**Background**

Floating sargassum drifts into bays, marinas and hotel beaches, where it rots. Boats with crews are too large and too dear for small patches close to shore. Harbour operators and research groups need an uncrewed catamaran that finds floating weed, takes it aboard, drains it and brings it back.

**Goals**

- Carry 15 kg of soaked weed per trip. One person empties the catch without tools.
- Take in a strip of weed at least 240 mm wide while moving at 0.2 m/s.
- Work for two hours between charges.
- Make headway against a 10 m/s wind.
- In transit, keep the collecting gear at least 50 mm above calm water, empty or full.
- Navigate by itself, watch the weed ahead and the catch aboard, and report to shore.
- Stop at once from a button on board or by radio. After a stop by hand, only a deliberate start on board may restart it.

**Constraints**

- Fits upright in a van with a load space 1,600 mm long, 1,250 mm wide and 1,100 mm high.
- At most 60 kg empty, so that four people can carry it down a beach.
- Stays afloat with one leak in a hull.
- Works in sheltered sea water, in salt spray and full tropical sun, with air up to 35 °C. Sand and weed get everywhere.
- Two boats a year. It is a middle-priced machine: running repairs and ordinary spare parts matter more than the lowest price, but tooling must pay back over very few boats.
- The maker is a small marine equipment workshop. It has, or can call on, machining, welding, casting, laminating, moulding, sheet work, plastics forming, cutting, printing, finishing and electronics assembly, and buys from the usual marine, automation and electrical catalogues.

The designer's answer:

Positions are in mm: y aft from the bow, z up from the lowest point.

**What the weed and the sea ask for**

1. **Load cases.** The catch weighs 15 × 9.81 = 147 N. The mass budget is 46 kg, but adding up the pieces points to about 52 kg, so I size buoyancy for 67 kg with the catch. A 30 mm layer of soaked weed on the climbing belt is about 0.56 × 0.27 × 0.03 m³, or 4.5 kg. A 10 m/s headwind on 0.4 m² gives ½ × 1.2 × 10² × 0.4 × 1.2 = 29 N.

**Getting weed from the water to the bin**

2. **A belt, not a dipping basket.** A full basket on the same 475 mm arms needs 15 × 9.81 × 0.475 = 70 N m to lift. A belt lifts a little at a time and drains on the way. It is 270 wide, with 52 rows of seven 10 mm holes.

3. **A belt that bends over a knee.** A straight belt between the same foot and head rollers would climb at only about 20° to the deck. Its underside would then pass below the bin's rim (z 509) until about y 987, leaving about 240 of the bin's 440 mm length. So the belt climbs to a knee roller at z 532 and runs nearly level above the rim, over the front part of the bin. The price is a slope of 30 to 34° to the horizon, which needs friction of tan 34° = 0.67. Cleats would help, but two return rollers and a scraper run on the carrying face. I choose a rough top instead, which the model doesn't show yet.

4. **A head that moves.** A fixed head would heap the weed in one place. The head slides 150 mm to spread it over the bin. This frees belt, so a take-up roller with 200 mm of stroke hangs in a loop of the return run.

5. **Air for the strokes.** Eight sealed electric actuators would each need a driver, and none would act as a spring by itself. Air cylinders hold behind closed valves, and one low-pressure pair keeps the belt taut. The price is a bottle to refill.

| Motion | Needed | Available |
|---|---|---|
| Belt drive | 4.5 kg × 9.81 × sin 34° × 0.0225 m = 0.6 N m, plus friction | 3 N m rated, 6 peak |
| Take-up, two 32 bore, 1 bar | about 80 N in each run | 2 × 804 mm² × 0.1 MPa = 161 N |
| Head slide, two 32 bore, 2.5 bar | 170 to 300 N of belt pull (estimate) | 345 N pull, 402 N push |
| Intake arms, two 16 bore, 6 bar | two runs at 85 N (with the take-up roller's weight), levers adding to 0.31 m: 26 N m | 2 × 121 N × 0.18 m = 44 N m push |

6. **The drive's load path.** The gear motor turns a 14 mm stainless shaft through a 6 N m jaw coupling. One 4 mm cross pin drives the roller's acetal plug. At 6 N m the plug sees 6,000 / (2 × 9.5) = 316 N on 4 × 5 mm, or 16 MPa, a quarter of acetal's yield of about 65 MPa. Rubber lagging grips the belt: with half a turn of wrap and friction of 0.3, it transmits about 80 × 1.57 = 126 N before slipping.

7. **Paddles.** Two acrylic blades on rotary air actuators sweep weed towards the foot roller.

**Two hulls that carry the load aft**

8. **Hulls.** Each is vacuum-formed in white ASA with a 3.1 mm wall. Hand-laminated hulls would also need a mould, and more labour on each of four hulls a year. One plug serves both sides. The sides flare by 3° so that the hull leaves it.

9. **Leaks.** Four bulkheads divide each hull, about 56 litres, into bays of 3 to 21 litres. With the largest flooded, 112 − 21 = 91 litres remain for 67 kg. The flooded hull keeps 56 − 21 = 35 litres for its half, 33 litres.

10. **Trim.** The bin lies aft, so the packs lie forward and the hulls are full aft.

11. **Decks that move.** A 1,450 mm acrylic deck grows 47 × 10⁻⁶ × 1,450 × 30 K = 2 mm more than the aluminium frame. Its bolt holes are therefore slots with 3 mm of play, and the rails clamp through spacers.

**A frame that can be rearranged**

12. **Slot profile.** Beams, posts, rails and arms are 20 × 20 aluminium 6063-T6. A welded frame would be lighter in joints but fixed, and a boat built in twos will be adjusted. If one beam carried bin and catch alone, 85 N at 250 mm from each rail gives 21,250 N mm / 730 mm³ = 29 MPa, against a yield of 170 MPa.

**Keeping the electronics dry and cool**

13. **Box on the tower.** It stands above most of the spray, and is sealed against the rest. An aluminium chassis closes a window in its floor and sheds 25 W through heat sinks in the shade, with an estimated rise of 13 K.

14. **Power and stop.** Two 12.8 V, 15 Ah packs hold 384 Wh. Stopping cuts the drive rail and vents the valves' supply, while the computers stay on. A latched relay makes Start necessary after a stop by hand.

15. **Cables and hoses.** One 25 mm conduit joins each hull to the box, with slack at a plug in the hull. Beyond the shut-off valve, air tubes are 6 mm and follow the profiles, with loops at moving parts. A pump washes the belt through a 10 mm hose.

**Making two a year**

- Acrylic, ASA, sponge and aluminium sheet: laser-cut, except the formed hulls and the routed coamings. Brackets are bent on standard dies, and holes near bends are drilled afterwards.
- Profile: sawn, then drilled or tapped where needed.
- Forks, saddles, trays and housings: sintered PA12. Injection moulds could not pay back on a handful of pieces.
- Shafts, plugs and bushes: turned. Bearing blocks: milled.
- Bought: thrusters, cylinders, valves, bottle, gear motor, slide guides, sensors, computers and fasteners.

**Order of assembly**

1. Bond bulkheads, trays and pads into the hulls; fit thrusters and controllers.
2. Load slot nuts, build decks with rails, and bolt them to the hulls.
3. Join the rails with beams; raise posts, idlers, take-up and head slide.
4. Fit braces and intake, thread the belt and vulcanise its ends in place.
5. Add bottle, cameras and bin, then the box.
6. Run the tubes and leads. Fit the packs last, so that wiring is done dead.

**Service**

- Packs and their fuses are reached through deck hatches.
- The scraper is set from below with the bin out.
- A new belt is spliced on the boat.

**Check against the brief**

- 15 kg catch: hulls and frame carry it, but the bin **misses** it. Brim-full and without gaps it holds 14.5 litres × 1.025 = 14.9 kg, and of loose weed about half. Before release it must grow to about 2 × 15 / 1.025 = 29 litres, and where that room comes from has to be worked out together with belt height and trim. Packed tight, such a bin would take 30 kg, so loading must stop at 15 kg, judged by the boat's trim, as the bin camera sees only volume.
- Emptying without tools: met, with two thumb-screw catches and a sliding bin.
- 240 mm strip: met, 270 mm of belt.
- Collecting at 0.2 m/s: **missed** narrowly. The belt runs at 0.236 m/s, but at its steepest that is only 0.236 × cos 34° = 0.195 m/s along the water. The gear motor needs a ratio of 47:1 or less, not 49:1. Grip on wet weed needs a tilt test on the belting before building.
- Two hours: to be tested. 384 Wh allows 192 W; electronics, belt and pump take up to 95 W, leaving 97 W for thrusters that draw 400 W at full thrust. The bottle's air allows 580 paddle swings, under five a minute. Both need a budget before release.
- Wind: to be tested, 70 N of thrust against 29 N.
- 50 mm clearance: **missed**. The foot roller clears the water by about 35 mm empty and 65 mm full, but the paddle mounts hang about 38 mm lower: they just touch it when empty, and clear it by about 25 mm when full. Before release the intake must be made to stow 50 + 38 − 35 = 53 mm higher at these mounts. The bow beam and the air bottle on it are in its way and must move, and the lift's stroke and the belt's length have to be worked out anew.
- Navigation, watching and reporting: equipment fitted, to be tested.
- Stopping and restarting: provided, to be tested.
- Van: met, 1,450 × 1,136 × 972 mm in 1,600 × 1,250 × 1,100, with 128 mm of height left for a cradle.
- 60 kg: met on estimates of 46 to 52 kg; to be weighed.
- One leak: not shown. The volume suffices, but the flooded hull has only 2 litres to spare on an estimated mass, and one end of it may be awash. Its trim must be calculated, and the largest bay divided if it fails.
- Salt, sand, weed, sun and heat: to be tested. The chassis's 35 + 13 = 48 °C leaves out the sun on the black box, which must be added.
- Price, and payback of the hulls' plug: not costed yet.

The model doesn't have these changes yet: it still has the small bin, the 49:1 gear motor, the intake that stows too low, and the bow beam and air bottle in its way.

Three more weak spots stay open. Freeboard at the stern falls to about 55 mm when full, which limits the boat to sheltered water; the buyer must say what waves it meets there. A gap of 61 mm or more between each paddle and the belt is unfenced, and needs guide plates on the arms. The bin's hand slots start 53 mm above its floor, so stringy weed may work out; the larger bin needs them higher.

design.py (build123d, millimetres) builds the pieces and their assembly, and ends with product, the parts list, where each made piece names the folder of its shop programs. Its other words: bodies: what moves as one, the first standing still; joins: how the copies of a body hold; joints: a tree, each at 0 in the pose drawn; loops: pins that close a linkage; couples: gears, screws, belts and cables; cables: drawn only; order: each copy with the way it comes from, and how far; show: about six seconds of the product at work; bends: pressed aside as the other moves; carries: the load of its use; yearly: how many are made in a year; spec: the ratings, loads, sizes and flows of such a product; drives: what moves each axis; tools: tool points with their payload; balances: it walks, flies, swims or balances. Part 1 of 4:

FILE: design.py
"""An uncrewed catamaran that lifts floating sargassum into a bin. x across, y aft from the bow, z up."""
import functools
import math
from contextlib import contextmanager

from build123d import *


# Slot profile 20 x 20, slot 6, for M5 slot nuts
bar, half, bar_corner, bar_core = 20, 10, 1, 4.2
slot = [(3.1, 10), (3.1, 8.2), (5.5, 8.2), (5.5, 6.6), (2.8, 3.9), (-2.8, 3.9), (-5.5, 6.6), (-5.5, 8.2), (-3.1, 8.2), (-3.1, 10)]
nut_reach, bracket_hole, bracket_wall = 5, 18, 3
sheet, thin_plate, thick_plate, panel, lug = 3, 2, 5, 5, 5  # aluminium sheets, acrylic, printed flanges
bend_r, thick_bend_r, washer, seal_washer, stout_lug = 3, 6.5, 1, 2, 7
m3, m4, m5, m6, pilot = 3.4, 4.5, 5.5, 6.6, 2.3  # clearance holes; pilot of a 2.9 tapping screw
deck_washer, large_washer, spacer_d, m12_hole = 1.6, 1.2, 10, 12.5  # washers ISO 7093 M6 and M5 spread a nut's load on plastic
sponge, sponge_gap, thin_sponge, thin_sponge_gap = 5, 3, 3, 2  # flat gaskets: free, and as their spacers let them be squeezed

# Hulls and decks; plans are (y, half width)
hull_x, deck_z, hull_depth, hull_wall = 430, 380, 260, 3.1
flange_fillet, gasket, gasket_gap, gasket_band = 2.8, 4, 2.5, (-3, 5)  # the band lies about the hull's side, inside the bolts
sheer_z = deck_z - panel - gasket_gap
flange_z, keel_z = sheer_z - hull_wall, sheer_z - hull_depth
bilge_z = keel_z + hull_wall
deck_plan = [(0, 0), (6, 24), (28, 42), (80, 60), (160, 85), (260, 109), (400, 128), (560, 136), (740, 138), (920, 133), (1080, 119), (1240, 95), (1350, 70), (1420, 44), (1444, 24), (1450, 0)]
hull_plan = [(36, 0), (39, 8), (48, 14), (90, 32), (160, 56), (260, 82), (400, 103), (560, 111), (740, 115), (920, 112), (1080, 99), (1240, 76), (1340, 52), (1392, 31), (1409, 16), (1414, 0)]
# Control levels of the hull's section: depth under the sheer, share of the beam at the bow and aft of the entry, set-back of stem and stern.
# The full run aft carries the loaded bin
hull_controls = [(-10, 1, 1, 0, 0), (160, 0.88, 1, 11, 9), (254, 0.72, 1, 10, 12), (hull_depth, 0.44, 0.8, 112, 45)]
hull_entry, hull_waterlines, hull_flare = (100, 500), 13, 3
flange_bolts = [(0, 22), (0, 1428)] + [(s * x, y) for x, y in ((58, 122), (127, 720), (125, 900), (67, 1330)) for s in (-1, 1)]
tip_screw_y = 9
deck_slip = 3  # the deck's holes are slots of this much play, for it grows 2 more than the frame in the sun
backing_ys, backing_pitch, backing_size = (322, 590, 900, 1180), 40, (30, 70)
backing_screws = [(0, k * backing_pitch / 2) for k in (-1, 1)]
deck_spacer = panel + thin_sponge_gap
# A flush hatch lies over each battery bay, inboard of the rail, which holds its toe; its x runs inboard from the hull's middle
hatch_y, hatch_length, hatch_xs, hatch_corner, hatch_seam = 455, 178, (2.5, 88), 6, 0.5
hatchway_length, hatchway_xs, coaming, coaming_lap, coaming_toe = 158, (12, 74), 10, 6, -8
hatch_screws, hatch_spacer, hatch_insert, hatch_tilt = [(81, (k - 1.5) * 55) for k in range(4)], 6, (4, 6), 4
conduit_x, conduit_y, conduit_hole = 65, 635, 25.5  # M25 fitting
# Four sealed bulkheads part each hull into five bays of 3 to 21 litres, and the boat floats with any one of them flooded
bulkhead_ys, bulkhead, bond_gap, gasket_bar = {"Fore": 230, "Middle": 670, "Aft": 1000, "Stern": 1240}, 3, 0.3, 10
bulkhead_gland, probe_hole, probe_x, probe_ys = 75, 3, 25, (510, 900, 1130)  # the probes' lead is potted in its holes
bulkhead_vent, deck_vent = 225, (-70, 950)  # the bays breathe through membranes, from one to the next and out at the deck
bilge_drains, drain_socket, drain_flange, drain_plug = [(0, 212), (0, 654), (0, 972), (34, 1226), (0, 1300)], 14, (20, 4), 10  # at the after end of each bay but the last, clear of the thruster
hull_plug, hull_plug_z = (60, 50, 22), 290
battery_y, battery_size, battery_socket, battery_lift = 345, (58, 145, 140), (58, 6), 36  # socket: place along the pack, height
tray_rise, tray_wall, tray_end, webbing = 64, 3, 142, (25, 1.5)
fuse_at, fuse_size = (18, 110), (24, 56, 26)  # inboard and aft of the pack's middle
cooler_y, cooler_size, driver_size = 590, (110, 100), (30, 56, 14)
thruster_y, nozzle_d, thruster_pad, thruster_lift = 1145, 100, 54, 2
thruster_z = nozzle_d / 2 + thruster_lift
thruster_plate = keel_z - thruster_z - thruster_pad
thruster_screws = [(x, y) for x in (-8, 8) for y in (-7, 12)]
thruster_bolt_x, thruster_bolt_ys, thruster_gland = 14, (-115, 48), -80  # from the thruster's middle
skeg, skeg_root, skeg_toe, skeg_heel, lead_way, thruster_lead = 12, -145, -90, -62, 6.6, (-51, 12)
grille_ys, grille_t, grille_bar, guard_foot = (-38, 31), 5, 1.8, 4
stern_pad, stern_pad_tap = (44, 20, 15), 9

# Frame
frame_z, frame_top = deck_z + half, deck_z + bar
rail_y, rail_length = 55, 1350
bow_y, front_y, mid_y, rear_y, stern_y = 185, 660, 780, 1100, 1250
beam_length = 2 * hull_x - bar
outrigger_ys, outrigger_lengths = (350, 585), {"short": 85, "middle": 110, "long": 125}
outrigger_sizes = dict(zip((*outrigger_ys, rear_y, stern_y), ("middle", "long", "middle", "short")))
outrigger_bolt_x = {"short": 85, "middle": 108, "long": 123}  # from the hull's middle
frame_bolts = [(s * outrigger_bolt_x[size], y) for y, size in outrigger_sizes.items() for s in (-1, 1)]  # through profile, deck and flange
flange_holes = [(m6, flange_bolts), (m5, frame_bolts), (m3, [(0, tip_screw_y)])]
handle_ys, handle_pitch, handle_size = (340, 1240), 94, (112, 38)
post_x, post_length, short_post, stub_post, stub_x = 190, 320, 45, 100, 500
tee_holes = [(0, -30), (0, 30), (-30, 0), (-60, 0)]
brace_z, brace_slope = 615, 23
brace_length = (front_y - bow_y - bar) / math.cos(math.radians(brace_slope))
link_post_holes, link_brace_holes = (-12, 12), (18, 42)
boom_x, boom_root, boom_slope, boom_length, boom_tail = post_x + bar, 235, 12, 340, 14
cross_bar = 2 * boom_x + bar
boom_seat, boom_screw, boom_brace_screws = (135, 190), 165, (385, 430)
chin_x, chin_length = -31, 115
slide_z, slide_y, slide_length = 495, front_y - half, 560
slide_end = slide_y + slide_length
gantry_y, gantry_z = slide_end - half, slide_z + half + short_post + half
gantry_legs = (80, 45)  # of the black corners over its ends: along the bar, and down the post

# Conveyor
belt_width, belt_t, belt_hole, belt_rows, belt_columns, belt_column_pitch = 270, 1, 10, 52, 7, 34
splice_fingers, splice_length = 27, 26  # between two rows of holes
roller_d, tube_bore, tube_length, lagging = 40, 34, 274, 2
crown, crown_length = 0.25, 70  # the rollers' ends fall away, which keeps the belt in the middle
plug_seat, plug_press, plug_depth, plug_flange, plug_pin, plug_pin_length = 34.5, 0.1, 15, 3, 8, 10
idler_hub, idler_bore, drive_hub, drive_bore = (20, 7.5), 12.2, (24, 10), 14.1  # hubs: diameter, length
axle_d, axle_tap, shaft_d, cross_pin, end_play = 12, 14, 14, 4, 0.5
roller_end = tube_length / 2 + plug_flange
pin_x = roller_end + drive_hub[1] / 2
cheek_x = post_x - half - sheet
sleeve_d, sleeve_length = 16, cheek_x - roller_end - idler_hub[1] - end_play
takeup_x, takeup_y, takeup_stroke, takeup_out, shelf_z = 158, (front_y + mid_y) / 2, 200, 65, 551
knee = (takeup_y - 40, 532)
front_return, rear_return = (takeup_y - 44, 484), (takeup_y + roller_d + belt_t, 505)  # the take-up roller stays 9 clear of both in work
cheek_screw_zs, shelf_screw_z = (472, 534), 525
nose_d, nose_length, rod_stand, rod_thread, cylinder_d, cylinder_dead, cylinder_cap = 24, 20, 26, 22, 38, 56, 20  # round cylinder, 32 bore: nose M24 x 2, rod M10 x 1.25
port_stand = 16
hanger_size, hanger_height, hanger_axle, hanger_tap = 20, 58, 48, 23
takeup_z = shelf_z - rod_stand - takeup_out - hanger_axle
head_y, head_z, head_stroke = 1030, 549, 150
guide_y, guide_length, guide_holes, guide_height = 815, 250, (25, 75, 125, 175, 225), 13  # miniature slide guide, size 12
guide_blocks, guide_block, guide_pattern = (-45, 17), (27, 34), (20, 15)  # two blocks to a carriage
carriage_z = slide_z + half + guide_height
carriage_half, carriage_tab, ram_x = 34, 46, 250  # the carriages stop 26 or more short of the posts, which spares a finger
rod_nut = 5
nose_y = head_y - head_stroke - carriage_tab - rod_nut - rod_stand
nose_screws = (26, 42)
block_x, block_size, block_screw, block_relief = 162, (58, 46, 14), 22, 22
bearing_bore, bearing_d, bearing_width = 12, 28, 8  # 6001
bearing_journal, bearing_seat = bearing_bore + 0.005, bearing_d - 0.02  # k5, N7
carriage_top = carriage_z + thick_plate
block_axis = head_z - carriage_top
coupling_x, coupling_length, motor_x, motor_foot, motor_circle, motor_pilot = 186, 34, 228, (250, 26), 35, 25
coupling_screw, coupling_screw_zs, motor_length, motor_lead = 9.25, (6, 28), 84, (28, 72)
head_shaft_ends = (-(coupling_x + 15), block_x + bearing_width + 1)
tie_z, tie_half, tie_flange, tie_screw = carriage_z - sheet, 32, 18, 12  # the tie between the carriages
scraper_t, scraper_half, scraper_angle, scraper_press, scraper_screws, scraper_set = 1, 140, 12, 0.3, (-120, -60, 0, 60, 120), 4

# Intake; u runs forward along an arm from its pivot, w up
arm_x, pivot_z, arm_droop, arm_reach, arm_length, arm_tail = 200, 355, 2.5, 475, 520, 14
bush_d, bush_length, pivot_d, fork_gap, fork_lug, fork_screw = 12, 21, 8, 21.4, 8, 29
arm_bush = (bush_d + 0.08, pivot_d + 0.1)  # pressed into the arm, running on the pin
foot_journal, foot_play, foot_boss, foot_block, foot_screw = 10, 0.2, 24, 14, 20
foot_shoulder = arm_x - half - foot_block - end_play
foot_shaft_end = arm_x - half - 2
eye_u, eye_w, eye_gap, eye_lug, eye_pin, eye_screw = 275, 24, 12.4, 4, 6, 22
lift_station, lift_drop, lift_stroke = 145, 68, 60
# The intake collects at this dip with the bin empty and full, set between them by the lift's sensor and the boat's trim. The foot roller's axis is then 30 under water,
# the paddles stand 20 out of it, and the belt climbs at 34 to 30 degrees to the horizon. The rest of the stroke is a reserve
work_dip = (10.5, 14.5)
tie_us, tie_edge, tie_bridge, tie_ear = (388, 432), 8, 32, 150  # behind the bow bar
paddle_x, paddle_u, paddle_w, paddle_lean, paddle_set, paddle_offset, paddle_square = 258, 485, 4, 20, 25, 30, 25
paddle_outline = [(-25, 32), (-7, 50), (86, 50), (86, -50), (-7, -50), (-25, -32)]  # about the middle of its four screws
swivel_d, swivel_w, swivel_height, swivel_circle, swivel_shelf, swivel_screw_us = 42, -32, 30, 30, 10, (420, 445)
swivel_cheek, swivel_port, swivel_swing, flange_w, flange_screws, hub_top = 11, 6, (-5, 85), 4, 17, 12
swivel_turn = paddle_set + swivel_swing[0]  # each actuator is turned on its mount so that its own stops are the ends of the swing

# Air bottle, cameras and fittings
bottle_d, bottle_y, bottle_z, bottle_ends = 112, 210, 459, (-113, 117)
strap_x, strap_width, strap_wall, strap_ear, strap_gap, ear_t = 53, 22, 8, 72, 2, 10
liner_t, liner_squeeze = 2.5, 0.5
strap_bore = bottle_d + 2 * (liner_t - liner_squeeze)
housing_size, housing_depth, housing_corner, housing_wall, window, window_seal = 68, 42, 12, 7, 3, 1
housing_screw_x, module_screw_z, module_seat, camera_lead = 17, 14, 24, 16
window_screws = [(s * (housing_size - housing_wall) / 2 * a, s * (housing_size - housing_wall) / 2 * (1 - a)) for a in (0, 1) for s in (-1, 1)]
camera_screw, stand_screw, stand_height = 10, 45, 58
shutoff_x, regulator_y, jet_rise = 340, 1160, 5  # the jet meets the head roller over its whole stroke
sonar_z, sonar_size, sonar_lead = 434, (42, 28, 42), 12
tray_x, tray_screws, unit_screws = 305, [(x, y) for x in (-57, 57) for y in (-60, 60)], [(x, y) for x in (-20, 20) for y in (-35, 35)]
suction_x, suction_screw, suction_length, suction_barb = -110, 20, 220, (24, 28)
switch_d, switch_zs, switch_screw_z, head_switch = 18, (448, 412), 458, (245, 1035)
switch_length, switch_gap, switch_shelf_z = 65, 5, 478  # the gap is set by two nuts
bin_half, bin_ys, bin_height, bin_wall, bin_floor = 170, (788, 1228), 101, 4, 6  # 14.5 litres, with its rim 17 under the return run
bin_slot, bin_slot_drop, drain_d, drain_pitch = (100, 30), 33, 6, 45
bin_screw_x, bin_stop_x, bin_stop, bin_play = 35, 120, (10, 7), 0.5
runner_wall, runner_slot, runner_lip, runner_height, runner_screw = 2, 6.5, 8.5, 28, 20  # F-section glazing bar for 6 mm sheet
runner_y, runner_length, bin_z = mid_y - half, stern_y - mid_y + bar, frame_top + runner_wall

# Electronics box
tower_top, tower_plate = frame_top + post_length, thick_plate
tower_window, tower_window_y = (250, 100), 730
box_z = tower_top + tower_plate
box_front, box_shoulder, box_rear, nose_half, box_half, wall_height = front_y - half, 765, rear_y + half, 135, 195, 99
wall_z = box_z + panel
rim, rim_over, rim_width, lid_gasket, lid_gap, lid_seal = 8, 3, 16, 6, 4, 10
rod_sleeve, rod_lobe, lid_stop = (12, 6), 26, 12  # each rod stands in a sleeve, outside the sealed room
rim_z = wall_z + wall_height
lid_z = rim_z + 2 * rim + lid_gap
tie_rods = [(s * x, y) for x, y in ((68, 664), (181, 830), (181, 1035), (70, box_rear - 14)) for s in (-1, 1)]
side_glands = [(797, 790, 16), (855, 800, 12), (878, 800, 12), (901, 800, 12), (950, 790, 25)]  # y, z, thread
nose_glands = [(676, 808, 16), (676, 778, 16)]
rear_glands = [(-149, 750, 12), (-100, 800, 12)]  # x, z, thread
box_vent, box_probe = (-100, 752), (-40, 765)  # x and z in the rear wall; x and y on the floor
rear_buttons = {"Stop button": (155, 790), "Start button": (105, 790), "Charging socket": (-40, 790)}  # 22 mm panel holes
main_switch, isolator, isolator_stud = (18, 790), (45, 50), (12, 16)  # body: diameter, depth; M8 studs: off the middle, length
lamp_x, lamp_y, lamp_z, lamp_d, lamp_base, lamp_tier, lamp_circle, lamp_bolts = -149, box_rear + 38, 815, 60, 62, 43, 40, [(-15, -30), (15, -30)]
solar_y, solar_size, solar_lead = 930, (320, 290), (125, 1058)
solar_gap, batten_width, batten_xs = 6, 8, (-156, -52, 52, 156)  # air passes between the panel and the lid
# The chassis closes a window in the box's floor, and sheds the 25 W of the electronics into the shade below, 13 K over the air
chassis_y, chassis_size, chassis_window = 929, (344, 284), (306, 240)
chassis_z = wall_z + sponge_gap
chassis_bolts = [(x, chassis_y + y) for x in (-163, 0, 163) for y in (-132, 0, 132) if x or y]
sink_size, sink_base, sink_fins, sink_fin, sink_places = (60, 84, 25), 3, 8, 1.5, [(-95, 855), (10, 855), (33, 945)]
modules = {  # x, y, length, width, height
    "Vision computer": (-95, 850, 100, 80, 32), "Navigation computer": (10, 835, 88, 58, 22), "Converter": (105, 835, 64, 46, 20), "Solar charger": (120, 920, 70, 60, 22),
    "Belt driver": (-120, 945, 62, 42, 18), "Fuse block": (-60, 1030, 110, 46, 32), "Contactor": (70, 1028, 56, 46, 44), "Battery monitor": (132, 985, 50, 44, 22),
    "Pump relay": (-125, 986, 44, 30, 26)}
module_inset = 8
nose_units = {"Satellite receiver": (-75, 720, 50, 50, 18), "Inertial unit": (0, 720, 36, 30, 10), "Radio": (75, 720, 54, 28, 12)}
board_at, board_size, board_rise, board_t = (-2, 945), (150, 90), 12, 1.6
board_holes = [(x * (board_size[0] / 2 - 5), y * (board_size[1] / 2 - 5)) for x in (-1, 0, 1) for y in (-1, 1)]
board_plugs = {  # x, y
    "take-up high": (-57, -38), "take-up low": (-44, -38), "head": (-31, -38), "belt driver": (-15, -38), "lift": (12, -38), "left sonar": (25, -38), "right sonar": (38, -38), "pressure": (51, -38),
    "left hull": (-58, 38), "right hull": (-45, 38), "lamp": (-32, 38), "start": (-20, 38), "stop": (-10, 38), "supply": (12, 37), "coil": (27, 37), "pump relay": (42, 37), "interlock": (58, 37),
    "box leak": (-67, 28), "valves": (58, 22), "USB": (-55, 0)}

X, Y, Z = Vector(1, 0, 0), Vector(0, 1, 0), Vector(0, 0, 1)
SIDES = {-1: "left", 1: "right"}


def sin(degrees):
    return math.sin(math.radians(degrees))


def cos(degrees):
    return math.cos(math.radians(degrees))


def around(diameter, count, start=0):
    return [(diameter / 2 * cos(start + k * 360 / count), diameter / 2 * sin(start + k * 360 / count)) for k in range(count)]


def on_brace(s, up=0, x=0):
    """The point s down the brace from the front post."""
    return Vector(x, front_y - half - s * cos(brace_slope) - up * sin(brace_slope), brace_z - s * sin(brace_slope) + up * cos(brace_slope))


def on_boom(s, up=0, x=0):
    """The point s forward along the boom from its root bolt."""
    return on_brace(boom_root, 0, x) + Vector(0, -s * cos(boom_slope) - up * sin(boom_slope), -s * sin(boom_slope) + up * cos(boom_slope))


def on_arm(u, w=0, x=0, droop=arm_droop):
    return Vector(x, front_y - u * cos(droop) - w * sin(droop), pivot_z - u * sin(droop) + w * cos(droop))


lift_top, lift_eye = on_brace(lift_station, -lift_drop), on_arm(eye_u, eye_w)
lift_length = (lift_top - lift_eye).length
intake_swing = max(a / 10 for a in range(300) if (lift_top - on_arm(eye_u, eye_w, droop=arm_droop + a / 10)).length <= lift_length + lift_stroke)


# ---------------------------------------------------------------- features

def block(x, y, z, mode=Mode.ADD):
    """A box between the limits x, y and z; one number stands for minus to plus that much."""
    spans = [v if isinstance(v, tuple) else (-v, v) for v in (x, y, z)]
    with Locations(tuple(sum(v) / 2 for v in spans)):
        Box(*(abs(v[1] - v[0]) for v in spans), mode=mode)


def boss(d, a, b, mode=Mode.ADD):
    """A cylinder from point a to point b."""
    a, b = Vector(a), Vector(b)
    with Locations(Plane((a + b) / 2, z_dir=b - a)):
        Cylinder(d / 2, (b - a).length, mode=mode)


def bore(d, a, b):
    boss(d, a, b, Mode.SUBTRACT)


def lead_in(d, mouth, way, size=0.5):
    """The chamfer at the mouth of a bore that runs along way."""
    with Locations(Plane(mouth, z_dir=way)):
        Cone(d / 2 + size, d / 2, size, align=(Align.CENTER, Align.CENTER, Align.MIN), mode=Mode.SUBTRACT)


def holes(d, places):
    """Round holes in the sketch in hand."""
    with Locations(*places):
        Circle(d / 2, mode=Mode.SUBTRACT)


def slots(d, play, places):
    """Slots along y in the sketch in hand."""
    with Locations(*places):
        SlotCenterToCenter(play, d, rotation=90, mode=Mode.SUBTRACT)


def outline(points, plane=Plane.XY, corner=0):
    with BuildSketch(plane) as s:
        Polygon(*points, align=None)
        if corner:
            fillet(s.vertices(), corner)
    return s.sketch


def spin(points, mode=Mode.ADD):
    """Revolves an outline of (radius, z) about z."""
    revolve(outline(points, Plane.XZ), Axis.Z, mode=mode)


def hexagon(across, z0, z1):
    with BuildSketch(Plane.XY.offset(z0)) as s:
        RegularPolygon(across / 2, 6, major_radius=False)
    extrude(s.sketch, z1 - z0)


def bend(corner, u, v, width, t=sheet, r=bend_r):
    """The bend of a sheet whose outer faces run from corner along u and along v."""
    with BuildSketch(Plane(corner, x_dir=u, z_dir=Vector(u).cross(Vector(v)))) as s:
        with Locations((r + t, r + t)):
            Circle(r + t)
            Circle(r, mode=Mode.SUBTRACT)
        Rectangle(r + t, r + t, align=Align.MIN, mode=Mode.INTERSECT)
    extrude(s.sketch, width / 2, both=True)


def flat(points, t, drilled=(), corner=0):
    """A plate on z = 0 with holes, given as (diameter, places)."""
    with BuildPart() as p:
        with BuildSketch():
            add(outline(points, corner=corner))
            for d, places in drilled:
                holes(d, places)
        extrude(amount=t)
    return p.part


def rectangle(x0, x1, y0, y1):
    return [(x0, y0), (x1, y0), (x1, y1), (x0, y1)]


def centred(wide, long):
    return rectangle(-wide / 2, wide / 2, -long / 2, long / 2)


def mirrored(part):
    with BuildPart() as p:
        add(part)
        mirror(about=Plane.YZ, mode=Mode.REPLACE)
    return p.part


# ---------------------------------------------------------------- hulls and decks

def both_sides(plan):
    return [(b, y) for y, b in plan] + [(-b, y) for y, b in plan[-2:0:-1]]


def fair_curve(points, plan):
    """A closed spline, spaced like the stations of the plan."""
    ring, run = both_sides(plan), [0]
    for a, b in zip(ring, ring[1:] + ring[:1]):
        run.append(run[-1] + math.sqrt(math.dist(a, b)))
    return Wire([Edge.make_spline([Vector(p) for p in points], periodic=True, parameters=run)])


def plan_face(plan, grow=0):
    curve = fair_curve(both_sides(plan), plan)
    if grow:
        points = [Vector(p) for p in both_sides(plan)]
        curve = fair_curve([p + curve.edge().tangent_at(p).cross(Z) * grow for p in points], plan)
    return Face(curve)


@functools.cache
def hull_form(wall=0):
    """The hull, keel up, lofted through its waterlines; with a wall, the room inside it. The ends keep their nose radius."""
    stem, stern = hull_plan[0][0], hull_plan[-1][0]
    levels = [[sum(math.comb(3, k) * t ** k * (1 - t) ** (3 - k) * value for k, value in enumerate(column)) for column in zip(*hull_controls)]
              for t in (n / (hull_waterlines - 1) for n in range(hull_waterlines))]

    def breadth(b, y, depth, fine, full):
        t = min(1, max(0, (y - hull_entry[0]) / (hull_entry[1] - hull_entry[0])))
        share = fine + (full - fine) * t * t * (3 - 2 * t)
        return b * (share + 0.6 * (1 - share) * math.exp(-abs(b) / 20)) - depth * sin(hull_flare) * math.tanh(b / 50)

    lines = [[Vector(breadth(b, y, depth, fine, full), stem + fore + (y - stem) * (1 - (fore + aft) / (stern - stem)), depth)
              for b, y in both_sides(hull_plan)] for depth, fine, full, fore, aft in levels]
    if wall:
        side = hull_form().faces().sort_by(SortBy.AREA)[-1]
        top, *between = [[p - side.normal_at(p) * wall for p in line] for line in lines[:-1]]
        lines = [[Vector(p.X, p.Y, levels[0][0]) for p in top], *between, [p - (side.normal_at(p) + Z) * wall / (1 + side.normal_at(p).Z) for p in lines[-1]]]
    return Solid.make_loft([fair_curve(line, hull_plan) for line in lines])


thruster_bolts = [(s * thruster_bolt_x, y) for y in thruster_bolt_ys for s in SIDES]
keel_holes = [(m5, x, thruster_y + y) for x, y in thruster_bolts] + [(m12_hole, 0, thruster_y + thruster_gland)] + [(drain_socket + 0.5, x, y) for x, y in bilge_drains]


def make_hull():
    with BuildPart() as p:
        add(hull_form())
        split(bisect_by=Plane.XY.offset(hull_wall / 2))
        with BuildSketch():
            add(plan_face(deck_plan))
        extrude(amount=hull_wall)
        fillet(p.faces().filter_by_position(Axis.Z, hull_wall, hull_wall)[0].inner_wires()[0].edges(), flange_fillet)
        for d, spots in flange_holes:
            for x, y in spots:
                bore(d, (x, y, 0), (x, y, hull_wall))
        add(hull_form(hull_wall), mode=Mode.SUBTRACT)
        for d, x, y in keel_holes:
            bore(d, (x, y, hull_depth - 2 * hull_wall), (x, y, hull_depth + 1))
    return p.part


def hatch_plan(grow=0):
    return outline(rectangle(hatch_xs[0] - grow, hatch_xs[1] + grow, -hatch_length / 2 - grow, hatch_length / 2 + grow), corner=hatch_corner + grow)


def hatchway():
    return outline(rectangle(*hatchway_xs, -hatchway_length / 2, hatchway_length / 2), corner=hatch_corner)


def make_deck():
    """Its +x is outboard."""
    opening = hatch_plan(hatch_seam)
    with BuildPart() as p:
        with BuildSketch():
            add(plan_face(deck_plan))
            for d, spots in flange_holes:
                slots(d + 0.2, deck_slip, spots)
            slots(spacer_d + 0.5, deck_slip, [(x, middle + y) for middle in backing_ys for x, y in backing_screws])
            holes(conduit_hole, [(conduit_x, conduit_y)])
            holes(m12_hole, [deck_vent])
            with Locations((0, hatch_y)):
                add(opening, rotation=180, mode=Mode.SUBTRACT)
        extrude(amount=panel)
    return p.part


def make_hatch():
    plan = hatch_plan()
    with BuildPart() as p:
        with BuildSketch():
            add(plan)
            holes(m3, hatch_screws)
        extrude(amount=thin_plate)
    return p.part


def make_hatch_gasket():
    """Closed-cell sponge; its holes keep the spacers when the hatch is off."""
    plan, opening = hatch_plan(), hatchway()
    with BuildPart() as p:
        with BuildSketch():
            add(plan)
            add(opening, mode=Mode.SUBTRACT)
            holes(hatch_spacer, hatch_screws)
        extrude(amount=sponge)
    return p.part


def make_coaming():
    """Cemented under the deck, round its opening. The inserts' holes are blind, so that no water comes in along the screws."""
    long, opening = hatch_length / 2 + coaming_lap, hatchway()
    plan = outline(rectangle(coaming_toe, hatch_xs[1] + coaming_lap, -long, long), corner=hatch_corner + coaming_lap)
    with BuildPart() as p:
        with BuildSketch():
            add(plan)
            add(opening, mode=Mode.SUBTRACT)
        extrude(amount=coaming)
        with Locations(*[(x, y, coaming) for x, y in hatch_screws]):
            Hole(hatch_insert[0] / 2, hatch_insert[1] + 1)
    return p.part


def make_deck_gasket():
    """Soft closed-cell sponge, with a bar over each bulkhead."""
    with BuildSketch() as bays:
        add(plan_face(hull_plan, gasket_band[0]))
        with Locations(*[(0, y) for y in bulkhead_ys.values()]):
            Rectangle(hull_x, gasket_bar, mode=Mode.SUBTRACT)
    with BuildPart() as p:
        with BuildSketch():
            add(plan_face(hull_plan, gasket_band[1]))
            add(bays.sketch, mode=Mode.SUBTRACT)
        extrude(amount=gasket)
    return p.part


def make_deck_packing():
    """The flange bolts clamp through it, and it sets the gasket's squeeze."""
    with BuildPart() as p:
        with BuildSketch():
            add(plan_face(deck_plan))
            add(plan_face(hull_plan, gasket_band[1] + 0.5), mode=Mode.SUBTRACT)
            for d, spots in flange_holes:
                holes(d, spots)
        extrude(amount=gasket_gap)
    return p.part


def bulkhead_at(y, pierced=False):
    """Stands on the hull's bottom, with a bond line up each side; y is its narrower face."""
    cut = Plane((0, y, hull_depth - hull_wall - bond_gap), x_dir=X, z_dir=Y)
    frame = cut.to_local_coords(section(hull_form(hull_wall + bond_gap), cut).face())
    with BuildPart() as p:
        with BuildSketch():
            add(frame)
            Rectangle(2 * hull_depth, hull_depth - hull_wall, align=(Align.CENTER, Align.MIN), mode=Mode.INTERSECT)
            holes(m12_hole, [(0, bulkhead_vent)])
            if pierced:
                holes(m12_hole, [(0, bulkhead_gland)])
                holes(probe_hole, [(probe_x, bulkhead_gland)])
        extrude(amount=bulkhead)
    return p.part


def make_fore_bulkhead():
    return bulkhead_at(bulkhead_ys["Fore"] - bulkhead / 2)


def make_middle_bulkhead():
    return bulkhead_at(bulkhead_ys["Middle"] - bulkhead / 2, pierced=True)


def make_aft_bulkhead():
    return bulkhead_at(bulkhead_ys["Aft"] + bulkhead / 2, pierced=True)


def make_stern_bulkhead():
    return bulkhead_at(bulkhead_ys["Stern"] + bulkhead / 2)


def make_backing_plate():
    """Screwed fast to the rail through two spacers, so that the deck slides between the rail and a gasket."""
    return flat(centred(*backing_size), thin_plate, [(m5, backing_screws)], 5)


def make_backing_gasket():
    return flat(centred(*backing_size), thin_sponge, [(spacer_d, backing_screws)], 5)


def make_cooling_plate():
    """Bedded on the hull's bottom, it leads the thruster controller's 4 W to the sea with a rise of 8 K."""
    return flat(centred(*cooler_size), thin_plate, corner=8)


def make_stern_pad():
    """Bedded in the bilge. Its holes are blind, so that no water comes in along the threads."""
    long, wide, high = stern_pad
    with BuildPart() as p:
        block(long / 2, wide / 2, (0, high))
        for x in (-thruster_bolt_x, thruster_bolt_x):
            bore(5, (x, 0, 0), (x, 0, stern_pad_tap))
            bore(4.2, (x, 0, 0), (x, 0, stern_pad_tap + 2))
    return p.part


def grille(y, radius, count):
    """A weed guard across the thruster's axis, from y aft, with a tab at its top."""
    with BuildSketch(Plane.XZ.offset(-y - grille_t)) as s:
        Circle(radius)
        Circle(radius - 4, mode=Mode.SUBTRACT)
        with PolarLocations(radius / 2 + 10, count, 180 / count):
            Rectangle(radius - 24, grille_bar)
        Circle(24)
        Circle(20, mode=Mode.SUBTRACT)
        with Locations((0, thruster_pad)):
            Rectangle(24, thruster_pad - radius + 3, align=(Align.CENTER, Align.MAX))
    extrude(s.sketch, grille_t)


def make_thruster_mount():
    """The pad between thruster and hull, with the guard of the intake and a raked skeg, which takes the ground, sheds weed and covers gland and lead."""
    top = thruster_pad + thruster_plate
    with BuildPart() as p:
        extrude(outline([(skeg_root, thruster_pad), (skeg_toe, -thruster_z), (skeg_heel, -thruster_z), (skeg_heel, thruster_pad)], Plane.YZ), skeg / 2, both=True)
        fillet(p.edges().sort_by(SortBy.LENGTH)[-2:], skeg / 2 - 1)
        with BuildSketch(Plane.XY.offset(thruster_pad)):
            with Locations((0, (skeg_root + thruster_bolt_ys[1]) / 2)):
                SlotCenterToCenter(thruster_bolt_ys[1] - skeg_root, 26, rotation=90)
            with Locations(*[(0, y) for y in thruster_bolt_ys]):
                SlotCenterToCenter(2 * thruster_bolt_x, 18)
            RectangleRounded(36, 84, 8)
            holes(m5, thruster_bolts)
            holes(m3, thruster_screws)
        extrude(amount=thruster_plate)
        with Locations(*[(x, y, top) for x, y in thruster_screws]):
            Hole(3.1, 3.5)
        boss(26, (0, thruster_gland, top - 14), (0, thruster_gland, top))
        bore(20, (0, thruster_gland, top - 10), (0, thruster_gland, top))
        block(lead_way / 2, (thruster_gland - lead_way / 2, skeg_heel), (thruster_lead[1] - lead_way, top - 10), Mode.SUBTRACT)
        grille(grille_ys[0], nozzle_d / 2, 24)
    return p.part


def make_thruster_guard():
    """Over the nozzle's outlet, which draws when the boat backs or turns."""
    with BuildPart() as p:
        grille(grille_ys[1], 44, 16)
        block(thruster_bolt_x + 8, (grille_ys[1], thruster_bolt_ys[1] + 8), (thruster_pad - guard_foot, thruster_pad))
        with Locations(*[(x, y, thruster_pad) for x, y in thruster_bolts[2:]]):
            Hole(m5 / 2, guard_foot)
    return p.part


def make_battery_tray():
    """The pack stands between its fences, with a strap round pack and shelf; the fuse sits behind it, under the hatch."""
    t, rib_x = tray_wall, 15
    wide, long, under, way = battery_size[0] / 2 + 0.5, battery_size[1] / 2 + 0.5, tray_rise - t, webbing[0] / 2 + 1
    with BuildPart() as p:
        extrude(outline(rectangle(-wide - t, wide + t, -long - t, tray_end), Plane.XY.offset(under), 4 + t), t)
        for x in (-rib_x, rib_x):
            block((x - t / 2, x + t / 2), (-long + t, tray_end), (0, under))
        for y in (-40, 40, 108):
            bore(42, (-wide, y, under / 2), (wide, y, under / 2))
        block(wide, (long - t, long), (0, under))
        bore(20, (0, long - t, 0), (0, long, 0))  # limber hole
        with BuildSketch(Plane.XY.offset(tray_rise)):
            RectangleRounded(2 * (wide + t), 2 * (long + t), 4 + t)
            RectangleRounded(2 * wide, 2 * long, 4, mode=Mode.SUBTRACT)
        extrude(amount=10)
        block(wide, way, (under - 4, under), Mode.SUBTRACT)
        for s in SIDES:
            block((s * battery_size[0] / 2, s * (wide + t)), way, (under, tray_rise + 10), Mode.SUBTRACT)
    return p.part


# ---------------------------------------------------------------- frame

def profile(length, cross_holes=(), tapped=0, mitre=0):
    """Slot profile along z; cross holes (diameter, z) run along x."""
    with BuildPart() as p:
        with BuildSketch(Plane.XY.offset(-half if mitre else 0)) as s:
            Rectangle(bar, bar)
            chamfer(s.vertices(), bar_corner)
            with PolarLocations(0, 4):
                Polygon(*slot, align=None, mode=Mode.SUBTRACT)
            Circle(bar_core / 2, mode=Mode.SUBTRACT)
        extrude(amount=length + (bar if mitre else 0))
        if mitre:
            cut = Plane((0, 0, 0), z_dir=(sin(mitre), 0, cos(mitre)))
            split(bisect_by=cut)
            split(bisect_by=cut.offset(length * cos(mitre)), keep=Keep.BOTTOM)
        for d, z in cross_holes:
            bore(d, (-half, 0, z), (half, 0, z))
        if tapped:
            bore(5, (0, 0, length - tapped), (0, 0, length))
    return p.part


post_tap = 14
slide_holes = [(m5, y - slide_y) for y in (front_y, mid_y, rear_y)]
outrigger_holes = {size: [(m5, x - half)] for size, x in outrigger_bolt_x.items()}
beam_holes = {y: [(m5, z) for _, end in outrigger_holes[outrigger_sizes[y]] for z in (end, beam_length - end)] for y in (rear_y, stern_y)}


def make_deck_rail():
    return profile(rail_length)


def make_cross_beam():
    return profile(beam_length)


def make_rear_beam():
    return profile(beam_length, beam_holes[rear_y])


def make_stern_beam():
    return profile(beam_length, beam_holes[stern_y])


def make_short_outrigger():
    return profile(outrigger_lengths["short"], outrigger_holes["short"])


def make_middle_outrigger():
    return profile(outrigger_lengths["middle"], outrigger_holes["middle"])


def make_long_outrigger():
    return profile(outrigger_lengths["long"], outrigger_holes["long"])


def make_stub_post():
    return profile(stub_post)


def make_short_post():
    return profile(short_post)


def make_tower_post():
    return profile(post_length, tapped=post_tap)


def make_brace():
    return profile(brace_length, mitre=brace_slope)


def make_boom_rail():
    return profile(boom_length, [(m5, boom_tail)])


def make_cross_bar():
    return profile(cross_bar)


def make_chin_bar():
    return profile(chin_length)


def make_slide_rail():
    return profile(slide_length, slide_holes)


def make_intake_arm():
    return profile(arm_length, [(bush_d, arm_tail)])


def make_intake_tie():
    """Joins the arms into a frame, so that they can neither spread off the foot shaft nor rack. It lies on top of them, inside the belt's loop, where the weed does not come."""
    wide, rear, front = arm_x + half - 1, tie_us[0] - tie_edge, tie_us[1] + tie_edge
    side = [(wide, front), (wide, rear), (arm_x - half, rear), (tie_ear, front - tie_bridge)]
    return flat(side[::-1] + [(-x, u) for x, u in side], sheet, [(m5, [(s * arm_x, u) for s in SIDES for u in tie_us])], 4)


def make_tee_plate():
    return flat([(half, -42), (half, 42), (-half, 42), (-72, half), (-72, -half), (-half, -42)], sheet, [(m5, tee_holes)], 4)


link_holes = [(-half, z) for z in link_post_holes] + [(s * cos(brace_slope), -s * sin(brace_slope)) for s in link_brace_holes]


def make_link_plate():
    tip = [(52 * cos(brace_slope) + w * sin(brace_slope), -52 * sin(brace_slope) + w * cos(brace_slope)) for w in (-half, half)]
    return flat([(-bar, 21), (-bar, -21), (20, -21), *tip, (0, 21)], sheet, [(m5, link_holes)], 3)


def make_right_boom_bracket():
    """Screwed to the outside of the brace; the boom lies on its shelf."""
    root = on_boom(0)
    side = lambda point: ((point - root).Y, (point - root).Z)
    seat = [side(on_boom(s, -half)) for s in boom_seat]
    with BuildPart() as p:
        extrude(outline([*seat, side(on_brace(boom_brace_screws[1] + 11, -9)), side(on_brace(boom_brace_screws[0] - 11, -9))], Plane.YZ), lug, dir=X)
        extrude(outline([*seat, *[side(on_boom(s, -half - lug)) for s in boom_seat[::-1]]], Plane.YZ), bar, dir=X)
        for s in boom_brace_screws:
            bore(m5, on_brace(s) - root, on_brace(s, 0, lug) - root)
        bore(m5, on_boom(boom_screw, -half, half) - root, on_boom(boom_screw, -half - lug, half) - root)
    return p.part


def make_left_boom_bracket():
    return mirrored(make_right_boom_bracket())


def make_gantry_corner():
    """Closes the end of the bar and ties it to its post; the bar's top edge is at the origin, and it runs along +x."""
    along, down = gantry_legs
    with BuildPart() as p:
        extrude(outline([(0, 0), (along, 0), (along, 2), (along - half, lug), (-lug, lug), (-lug, -down), (0, -down)], Plane.XZ), half, both=True)
        chamfer(p.edges().filter_by(Axis.Y).group_by(Axis.X)[0].sort_by(Axis.Z)[-1], 3)
        bore(m5, (along - bar, 0, 0), (along - bar, 0, lug))
        bore(m5, (0, 0, half - down), (-lug, 0, half - down))
    return p.part


def make_utility_plate():
    return flat(rectangle(-66, 66, -70, 70), sheet, [(m5, tray_screws), (m4, unit_screws)], 5)


# ---------------------------------------------------------------- conveyor

def belt_path(offset, droop=arm_droop):
    """Each roller that the belt wraps: centre, signed radius at that depth of the belt, and the headings on and off."""
    r, foot = roller_d / 2, on_arm(arm_reach, droop=droop)
    wheels = [((foot.Y, foot.Z), r + offset), (knee, r + offset), ((head_y, head_z), r + lagging + offset),
              (rear_return, offset - r - belt_t), ((takeup_y, takeup_z), r + offset), (front_return, offset - r - belt_t)]
    leaves = [math.degrees(math.atan2(b[1] - a[1], b[0] - a[0]) + math.asin((rb - ra) / math.dist(a, b))) for (a, ra), (b, rb) in zip(wheels, wheels[1:] + wheels[:1])]
    return [(c, r, on, on - (on - off) % 360 if r > 0 else on + (off - on) % 360) for (c, r), on, off in zip(wheels, leaves[-1:] + leaves, leaves)]


def on_wheel(centre, r, heading):
    return (centre[0] - r * sin(heading), centre[1] + r * cos(heading))


def belt_stretches(droop=arm_droop):
    """The belt's middle plane, from where it leaves the foot roller: (length, start, heading, signed radius or 0)."""
    path, out = belt_path(belt_t / 2, droop), []
    for (c0, r0, _, heading), (c, r, on, off) in zip(path, path[1:] + path[:1]):
        a, b = on_wheel(c0, r0, heading), on_wheel(c, r, on)
        out += [(math.dist(a, b), a, heading, 0), (math.radians(on - off) * r, b, on, r)]
    return out


belt_length = sum(stretch[0] for stretch in belt_stretches())
takeup_rises = [round((sum(stretch[0] for stretch in belt_stretches(arm_droop + dip)) - belt_length) / 2, 1) for dip in work_dip]  # as the intake goes down
belt_row_places = [(k + 0.25) * belt_length / belt_rows for k in range(belt_rows)]
belt_column_places = [(k - (belt_columns - 1) / 2) * belt_column_pitch for k in range(belt_columns)]


def belt_plane(s):
    for length, (y, z), heading, r in belt_stretches():
        if s <= length:
            turned = heading - math.degrees(s / r) if r else heading
            spot = on_wheel(on_wheel((y, z), -r, heading), r, turned) if r else (y + s * cos(heading), z + s * sin(heading))
            return Plane((0, *spot), x_dir=X, z_dir=(0, -sin(turned), cos(turned)))
        s -= length


def make_belt():
    with BuildPart() as p:
        with BuildSketch(Plane.YZ):
            for offset, mode in ((belt_t, Mode.ADD), (0, Mode.SUBTRACT)):
                path = belt_path(offset)
                with BuildLine():
                    for (c, r, on, off), (c1, r1, on1, _) in zip(path, path[1:] + path[:1]):
                        ThreePointArc(*[on_wheel(c, r, heading) for heading in (on, (on + off) / 2, off)])
                        Line(on_wheel(c, r, off), on_wheel(c1, r1, on1))
                make_face(mode=mode)
        extrude(amount=belt_width / 2, both=True)
        with Locations(*[belt_plane(s).location * Pos(x, 0, 0) for s in belt_row_places for x in belt_column_places]):
            Cylinder(belt_hole / 2, 4 * belt_t, mode=Mode.SUBTRACT)
    return p.part


def make_roller_tube():
    r, h = roller_d / 2, tube_length / 2
    seat = [(tube_bore / 2, h - plug_depth - 1), (plug_seat / 2, h - plug_depth - 1), (plug_seat / 2, h - 0.5), (plug_seat / 2 + 0.5, h), (r - crown, h), (r, h - crown_length)]
    with BuildPart() as p:
        spin(seat + [(x, -z) for x, z in seat[::-1]])
        for z in (plug_pin - h, h - plug_pin):
            bore(cross_pin, (0, 0, z), (r, 0, z))
    return p.part


def make_roller_lagging():
    with BuildPart() as p:
        with BuildSketch():
            Circle(roller_d / 2 + lagging)
            Circle(roller_d / 2, mode=Mode.SUBTRACT)
        extrude(amount=tube_length / 2, both=True)
    return p.part


def roller_plug(hub, hole, pinned=False):
    """The flange bears on z = 0, the spigot points to -z."""
    spigot, top = (plug_seat + plug_press) / 2, plug_flange + hub[1]
    with BuildPart() as p:
        spin([(hole / 2, -plug_depth), (spigot - 1, -plug_depth), (spigot, 1 - plug_depth), (spigot, 0), (roller_d / 2, 0), (roller_d / 2, plug_flange),
              (hub[0] / 2, plug_flange), (hub[0] / 2, top - 0.5), (hub[0] / 2 - 0.5, top), (hole / 2, top)])
        lead_in(hole, (0, 0, -plug_depth), Z)
        lead_in(hole, (0, 0, top), -Z)
        bore(cross_pin, (0, 0, -plug_pin), (spigot, 0, -plug_pin))
        if pinned:
            bore(cross_pin, (-hub[0], 0, pin_x - tube_length / 2), (hub[0], 0, pin_x - tube_length / 2))
    return p.part


def make_idler_plug():
    return roller_plug(idler_hub, idler_bore)


def make_drive_plug():
    return roller_plug(drive_hub, drive_bore, pinned=True)


def make_tail_plug():
    """The unpinned end of a live roller, where the shaft is free to slide."""
    return roller_plug(drive_hub, drive_bore)


def axle(end):
    """Tapped M5 at both ends."""
    r, drill = axle_d / 2, axle_tap + 4
    side = [(0, end - drill - 1.3), (2.1, end - drill), (2.1, end - axle_tap), (2.5, end - axle_tap), (2.5, end), (r - 0.5, end), (r, end - 0.5)]
    with BuildPart() as p:
        spin(side + [(x, -z) for x, z in side[::-1]])
    return p.part


def make_idler_axle():
    return axle(cheek_x)


def make_takeup_axle():
    return axle(takeup_x - hanger_size / 2)


def sleeve(outside, inside, length):
    with BuildPart() as p:
        spin([(inside / 2, 0), (outside / 2, 0), (outside / 2, length - 0.5), (outside / 2 - 0.5, length), (inside / 2, length)])
        lead_in(inside, (0, 0, 0), Z)
        lead_in(inside, (0, 0, length), -Z)
    return p.part


def make_axle_sleeve():
    return sleeve(sleeve_d, idler_bore, sleeve_length)


def make_arm_bush():
    return sleeve(*arm_bush, bush_length)


def shaft(journal, shoulder, ends):
    r, j = shaft_d / 2, journal / 2
    with BuildPart() as p:
        spin([(0, ends[0]), (j - 0.5, ends[0]), (j, ends[0] + 0.5), (j, -shoulder), (r, -shoulder), (r, shoulder), (j, shoulder), (j, ends[1] - 0.5), (j - 0.5, ends[1]), (0, ends[1])])
        bore(cross_pin, (-r, 0, -pin_x), (r, 0, -pin_x))
    return p.part


def make_head_shaft():
    return shaft(bearing_journal, block_x, head_shaft_ends)


def make_foot_shaft():
    return shaft(foot_journal - foot_play, foot_shoulder, (-foot_shaft_end, foot_shaft_end))


pivot_pin = (pivot_d, fork_gap + 2 * fork_lug + 0.4, 6)  # shank, grip, groove for DIN 6799
clevis_pin = (eye_pin, eye_gap + 2 * eye_lug + 0.4, 4)
pin_head, pin_groove, pin_tip = 2, 0.75, 2.25


def headed_pin(d, grip, groove):
    """The head bears on z = 0, the shank points to +z."""
    r, end = d / 2 - 0.025, grip + pin_groove + pin_tip
    with BuildPart() as p:
        spin([(0, -pin_head), (d / 2 + 2, -pin_head), (d / 2 + 2, 0), (r, 0), (r, grip), (groove / 2, grip), (groove / 2, grip + pin_groove), (r, grip + pin_groove), (r, end - 0.5), (r - 0.5, end), (0, end)])
    return p.part


def make_pivot_pin():
    return headed_pin(*pivot_pin)


def make_clevis_pin():
    return headed_pin(*clevis_pin)


def make_cheek_plate():
    screws = [(y, z) for y in (front_y, mid_y) for z in cheek_screw_zs] + [knee, front_return, rear_return]
    return flat(rectangle(front_y - half - takeup_y, mid_y + half - takeup_y, cheek_screw_zs[0] - half - shelf_z, cheek_screw_zs[1] + half - shelf_z), sheet,
                [(m5, [(y - takeup_y, z - shelf_z) for y, z in screws])], 4)


def angle(leg, leg_holes, flange, flange_holes, t=sheet, r=bend_r):
    """A bent bracket: a leg on z = 0 that runs along +x, and a flange on x = 0 that stands up. Each is (length, half width)."""
    start, neck = t + r, min(leg[1], flange[1])
    with BuildPart() as p:
        bend((0, 0, 0), X, Z, 2 * neck, t, r)
        for (length, wide), drilled, plane, way in ((leg, leg_holes, Plane.XY, 1), (flange, flange_holes, Plane.ZY, -1)):
            with BuildSketch(plane) as s:
                Polygon(*rectangle(start, length, -neck, neck), align=None)
                Polygon(*rectangle(start + 2, length, -wide, wide), align=None)
                fillet(s.vertices().group_by(Axis.X)[-1], 4)
                for d, places in drilled:
                    holes(d, places)
            extrude(amount=way * t)
    return p.part


def make_takeup_shelf():
    reach = post_x + half + sheet - takeup_x
    return angle((42, (mid_y - front_y) / 2 + half), [(m5, [(shelf_z - shelf_screw_z, y - takeup_y) for y in (front_y, mid_y)])], (reach + 20, 26), [(nose_d + 0.5, [(reach, 0)])])


nose_reach = ram_x - boom_x - half


def make_nose_bracket():
    """Its leg is no wider than the slide rail, so that the guide blocks pass over it."""
    return angle((nose_screws[-1] + half, half), [(m5, [(x, 0) for x in nose_screws])], (nose_reach + 21, 21), [(nose_d + 0.5, [(nose_reach, 0)])], thick_plate, thick_bend_r)


def make_motor_bracket():
    foot = motor_foot[0] - motor_x
    return angle((foot + half, carriage_half), [(m5, [(foot, s * motor_foot[1]) for s in (-1, 1)])],
                 (block_axis + 24, carriage_half), [(motor_pilot + 0.3, [(block_axis, 0)]), (m4, [(block_axis + x, y) for x, y in around(motor_circle, 4, 45)])])


def make_switch_bracket():
    reach = head_switch[0] - boom_x - half
    return angle((slide_z - switch_shelf_z + half, 20), [(m5, [(slide_z - switch_shelf_z, y) for y in (-half, half)])], (reach + 16, 20), [(switch_d + 0.5, [(reach, 0)])])


def make_lamp_bracket():
    reach = lamp_y - box_rear
    return angle((40, 28), [(m5, [(-z, x) for x, z in lamp_bolts])], (reach + 28, 28), [(12, [(reach, 0)]), (5, [(reach + x, y) for x, y in around(lamp_circle, 3)])], thick_plate, thick_bend_r)


def make_switch_plate():
    wide = (mid_y - front_y) / 2
    return flat([(-wide - half, 16), (-wide - half, -12), (-22, -12), (-22, -62), (22, -62), (22, -12), (wide + half, -12), (wide + half, 16)], sheet,
                [(m5, [(-wide, 0), (wide, 0)]), (switch_d + 0.5, [(0, z - switch_screw_z) for z in switch_zs])], 4)


guide_screws = [(x * guide_pattern[0] / 2, y * guide_pattern[1] / 2) for x in (-1, 1) for y in (-1, 1)]
carriage_screws = [(x, middle + y) for middle in guide_blocks for x, y in guide_screws]

clinch_hole, small_clinch_hole = 6.4, 4.2


def carriage(s, motor):
    """About the head's axis and the middle of the guide rail; the forked tab in front drops over the piston rod."""
    ram, inner, start = s * (ram_x - boom_x), s * (block_x - 4 - boom_x), thick_plate + thick_bend_r
    with BuildPart() as p:
        with BuildSketch():
            Polygon(*rectangle(inner, ram + s * 18, -carriage_half, carriage_half), align=None)
            Polygon(*rectangle(ram - 18, ram + 18, start - carriage_tab, 0), align=None)
            Polygon(*rectangle(-14, 14, guide_blocks[0] - 14, 0), align=None)
            holes(m3, carriage_screws)
            holes(m5, [(s * (block_x + block_size[2] / 2 - boom_x), k * block_screw) for k in (-1, 1)])
            if motor:
                holes(clinch_hole, [(s * (motor_foot[0] - boom_x), k * motor_foot[1]) for k in (-1, 1)])
        extrude(amount=thick_plate)
        tab, rod = (-carriage_tab, thick_plate - carriage_tab), slide_z - carriage_z
        bend((ram, tab[0], thick_plate), Y, -Z, 36, thick_plate, thick_bend_r)
        block((ram - 18, ram + 18), tab, (rod - 15, -thick_bend_r))
        bore(10.5, (ram, tab[0], rod), (ram, tab[1], rod))
        block((ram - 5.25, ram + 5.25), tab, (rod - 15, rod), Mode.SUBTRACT)
    return p.part


def make_left_carriage():
    return carriage(-1, motor=True)


def make_right_carriage():
    return carriage(1, motor=False)


scraper_radius = roller_d / 2 + lagging + belt_t - scraper_press
scraper_y, scraper_tip = scraper_radius * cos(scraper_angle), head_z - tie_z - scraper_radius * sin(scraper_angle)
head_screws = [(s * (block_x + block_size[2] / 2), k * block_screw) for s in SIDES for k in (-1, 1)]


def make_head_tie():
    """Joins the carriages under the roller, so that the head cannot rack on its bearings; the flange carries the scraper.
    Its slots move the blade toward the roller: it is set from below, with the belt in and the bin out."""
    end, start = block_x + block_size[2], sheet + bend_r
    with BuildPart() as p:
        with BuildSketch():
            Polygon(*rectangle(-end, end, -tie_half, scraper_y - start), align=None)
            with Locations((half - end, 0), (end - half, 0)):
                Rectangle(bar, 2 * tie_half)
            slots(m5, scraper_set, head_screws)
        extrude(amount=sheet)
        bend((0, scraper_y, 0), -Y, Z, 2 * scraper_half)
        block(scraper_half, (scraper_y - sheet, scraper_y), (start, tie_flange))
        for x in scraper_screws:
            bore(small_clinch_hole, (x, scraper_y - sheet, tie_screw), (x, scraper_y, tie_screw))
    return p.part


def make_scraper():
    """A springy blade that peels the weed off the belt."""
    return flat(rectangle(-scraper_half, scraper_half, sheet + bend_r, scraper_tip), scraper_t, [(m3, [(x, tie_screw) for x in scraper_screws])])


block_tap = 13


def make_head_block():
    """About the bearing's axis; the seat opens at z = 0, the foot is at -y."""
    long, high, thick = block_size
    with BuildPart() as p:
        with BuildSketch() as s:
            Polygon(*rectangle(-long / 2, long / 2, -block_axis, high - block_axis), align=None)
            fillet(s.vertices().group_by(Axis.Y)[-1], 10)
        extrude(amount=-thick)
        spin([(0, 0), (bearing_seat / 2 + 0.4, 0), (bearing_seat / 2, -0.4), (bearing_seat / 2, -bearing_width), (block_relief / 2, -bearing_width), (block_relief / 2, -thick), (0, -thick)], Mode.SUBTRACT)
        for x in (-block_screw, block_screw):
            bore(5, (x, -block_axis, -thick / 2), (x, block_tap - block_axis, -thick / 2))
            bore(4.2, (x, -block_axis, -thick / 2), (x, block_tap + 4 - block_axis, -thick / 2))
    return p.part


def make_foot_block():
    with BuildPart() as p:
        with BuildSketch():
            SlotCenterToCenter(2 * foot_screw, foot_boss)
            holes(m5, [(-foot_screw, 0), (foot_screw, 0)])
        extrude(amount=lug)
        boss(foot_boss, (0, 0, 0), (0, 0, foot_block))
        bore(foot_journal, (0, 0, 0), (0, 0, foot_block))
        lead_in(foot_journal, (0, 0, foot_block), -Z)
    return p.part


def make_takeup_hanger():
    with BuildPart() as p:
        block(hanger_size / 2, hanger_size / 2, (-hanger_height, 0))
        bore(10, (0, 0, 0), (0, 0, -hanger_tap - 1))
        bore(8.75, (0, 0, 0), (0, 0, -hanger_tap - 6))
        bore(m5, (-hanger_size, 0, -hanger_axle), (hanger_size, 0, -hanger_axle))
    return p.part


def fork(base, screws, height, gap, thick, hole, root, shift=0, web=0):
    """A flange on z = 0 with two lugs for a pin along x. base: its limits in x and y."""
    with BuildPart() as p:
        extrude(outline(rectangle(*base), corner=3), lug)
        with BuildSketch(Plane.YZ.offset(shift)):
            Polygon((-root, lug), (root, lug), (9, height), (-9, height), align=None)
            with Locations((0, height)):
                Circle(9)
            holes(hole + 0.2, [(0, height)])
        extrude(amount=gap / 2 + thick, both=True)
        block((shift - gap / 2, shift + gap / 2), root, (lug + web, height + 9), Mode.SUBTRACT)
        for s in (-1, 1):
            lead_in(hole + 0.2, (shift + s * (gap / 2 + thick), 0, height), -s * X)
        with Locations(*[(x, y, lug) for x, y in screws]):
            Hole(m5 / 2, lug)
    return p.part


def make_pivot_fork():
    return fork((-38, 38, -half, half), [(-fork_screw, 0), (fork_screw, 0)], deck_z - pivot_z, fork_gap, fork_lug, pivot_d, half)


def make_arm_fork():
    return fork((-half, 21, -30, 30), [(0, -eye_screw), (0, eye_screw)], eye_w - half, eye_gap, eye_lug, eye_pin, 13, shift=arm_x - post_x)


def make_cylinder_hanger():
    return fork((-11, 11, -30, 30), [(0, -eye_screw), (0, eye_screw)], lift_drop - half, eye_gap, eye_lug, eye_pin, 14, web=30)


def make_paddle():
    return flat(paddle_outline, panel, [(m4, around(paddle_square * math.sqrt(2), 4, 45))], 7)


def make_paddle_hub():
    """Screwed on the flange of the actuator's shaft; the paddle is screwed to the pad at -y."""
    with BuildPart() as p:
        with BuildSketch(Plane.XY.offset(flange_w)):
            Circle(14)
            Polygon((-14, 0), (-20, 8 - paddle_offset), (20, 8 - paddle_offset), (14, 0), align=None)
            holes(m3, around(flange_screws, 4, 45))
        extrude(amount=hub_top - flange_w)
        block(20, (-paddle_offset, 8 - paddle_offset), 20)
        bore(8.3, (0, 0, flange_w), (0, 0, flange_w + 2.5))
        lead_in(8.3, (0, 0, flange_w), Z)
        for x, z in around(paddle_square * math.sqrt(2), 4, 45):
            bore(5, (x, -paddle_offset, z), (x, 8 - paddle_offset, z))
    return p.part


def make_right_paddle_mount():
    """About the swivel axis, which leans back so as to stand nearly plumb when the intake is at work."""
    face = arm_x + half - paddle_x
    spot = lambda u, w: ((paddle_u - u) * cos(paddle_lean) - (w - paddle_w) * sin(paddle_lean), (paddle_u - u) * sin(paddle_lean) + (w - paddle_w) * cos(paddle_lean))
    near, far = 42, 76
    with BuildPart() as p:
        with BuildSketch(Plane.XY.offset(swivel_w)):
            Polygon((face, far), (face, near), (-12, near), (-12, 0), (swivel_d / 2, 0), (swivel_d / 2, near), (-12, far), align=None)
            Circle(swivel_d / 2)
            holes(m4, around(swivel_circle, 3, 90 - swivel_turn))
        extrude(amount=-swivel_shelf)
        with BuildSketch(Plane.YZ.offset(face)):
            Polygon((near, swivel_w), (far, swivel_w), spot(swivel_screw_us[0] - half, -half), spot(swivel_screw_us[0] - half, half), spot(swivel_screw_us[1] + half, half), align=None)
            holes(m5, [spot(u, 0) for u in swivel_screw_us])
        extrude(amount=swivel_cheek)
    return p.part


def make_left_paddle_mount():
    return mirrored(make_right_paddle_mount())


# ---------------------------------------------------------------- bin, bottle clamps, camera mounts

runner_section = [(0, 0), (bar, 0), (bar, runner_wall), (runner_wall, runner_wall), (runner_wall, runner_wall + runner_slot), (runner_lip, runner_wall + runner_slot),
                  (runner_lip, 2 * runner_wall + runner_slot), (runner_wall, 2 * runner_wall + runner_slot), (runner_wall, runner_height), (0, runner_height)]
runner_holes = sorted(z for y in (mid_y, rear_y) for z in (y - runner_y, runner_length - y + runner_y))


def make_bin_runner():
    """The bin's floor slides between its flange and its lip. It is drilled alike from both ends, and fits either side."""
    with BuildPart() as p:
        extrude(outline(runner_section), runner_length)
        for z in runner_holes:
            bore(m5, (0, runner_screw, z), (runner_wall, runner_screw, z))
    return p.part


def make_bin_floor():
    """Its edges run in the runners, with a lead-in at the front corners."""
    front, rear, wide = mid_y + bin_stop[0] / 2 - stern_y, half - bin_play, post_x - half - runner_wall - bin_play
    side = [(wide - 5, front), (wide, front + bar), (wide, rear)]
    drains = [((i - 3) * drain_pitch, sum(bin_ys) / 2 - stern_y + (j - 4) * drain_pitch) for i in range(7) for j in range(9)]
    return flat(side + [(-x, y) for x, y in side[::-1]], bin_floor, [(drain_d, drains)], 2)


def bin_panel(length, hand_slot=True):
    with BuildPart() as p:
        with BuildSketch():
            Rectangle(length, bin_height, align=(Align.CENTER, Align.MIN))
            if hand_slot:
                with Locations((0, bin_height - bin_slot_drop)):
                    SlotOverall(*bin_slot, mode=Mode.SUBTRACT)
        extrude(amount=bin_wall)
    return p.part


def make_bin_side():
    return bin_panel(bin_ys[1] - bin_ys[0])


def make_bin_end():
    return bin_panel(2 * (bin_half - bin_wall), hand_slot=False)


def make_bin_back():
    return bin_panel(2 * (bin_half - bin_wall))


def make_bin_catch():
    """A turn button behind the bin's floor; its thumb screw is only slackened, and stays in the beam."""
    with BuildPart() as p:
        with BuildSketch():
            with Locations((0, 7)):
                SlotCenterToCenter(14, 16, rotation=90)
            holes(m5, [(0, 0)])
        extrude(amount=lug)
    return p.part


def bottle_clamp(way):
    """Half a ring about the bottle, with an ear at each end."""
    with BuildSketch(Plane.YZ) as s:
        Circle(strap_bore / 2 + strap_wall)
        with Locations((0, way * (strap_gap + ear_t) / 2)):
            Rectangle(2 * strap_ear + 16, ear_t)
        with Locations((0, way * (strap_gap / 2 - bottle_d / 2))):
            Rectangle(2 * bottle_d, bottle_d, mode=Mode.SUBTRACT)
        Circle(strap_bore / 2, mode=Mode.SUBTRACT)
    return s.sketch


def make_bottle_saddle():
    y, z = bow_y - bottle_y, frame_z - bottle_z
    with BuildPart() as p:
        extrude(bottle_clamp(-1), strap_width / 2, both=True)
        block(strap_width / 2, (y - half - lug, y + half + lug), (z - half, z + half + 16))
        bore(strap_bore, (-strap_width, 0, 0), (strap_width, 0, 0))
        block(strap_width, (y - half, y + half + 0.3), (z - half, z + half), Mode.SUBTRACT)
        bore(m5, (0, y - half - lug, z), (0, y, z))
        for ear in (-strap_ear, strap_ear):
            bore(m5, (0, ear, 0), (0, ear, -strap_gap - ear_t))
    return p.part


def make_bottle_strap():
    with BuildPart() as p:
        extrude(bottle_clamp(1), strap_width / 2, both=True)
        for ear in (-strap_ear, strap_ear):
            bore(m5, (0, ear, 0), (0, ear, strap_gap + ear_t))
    return p.part
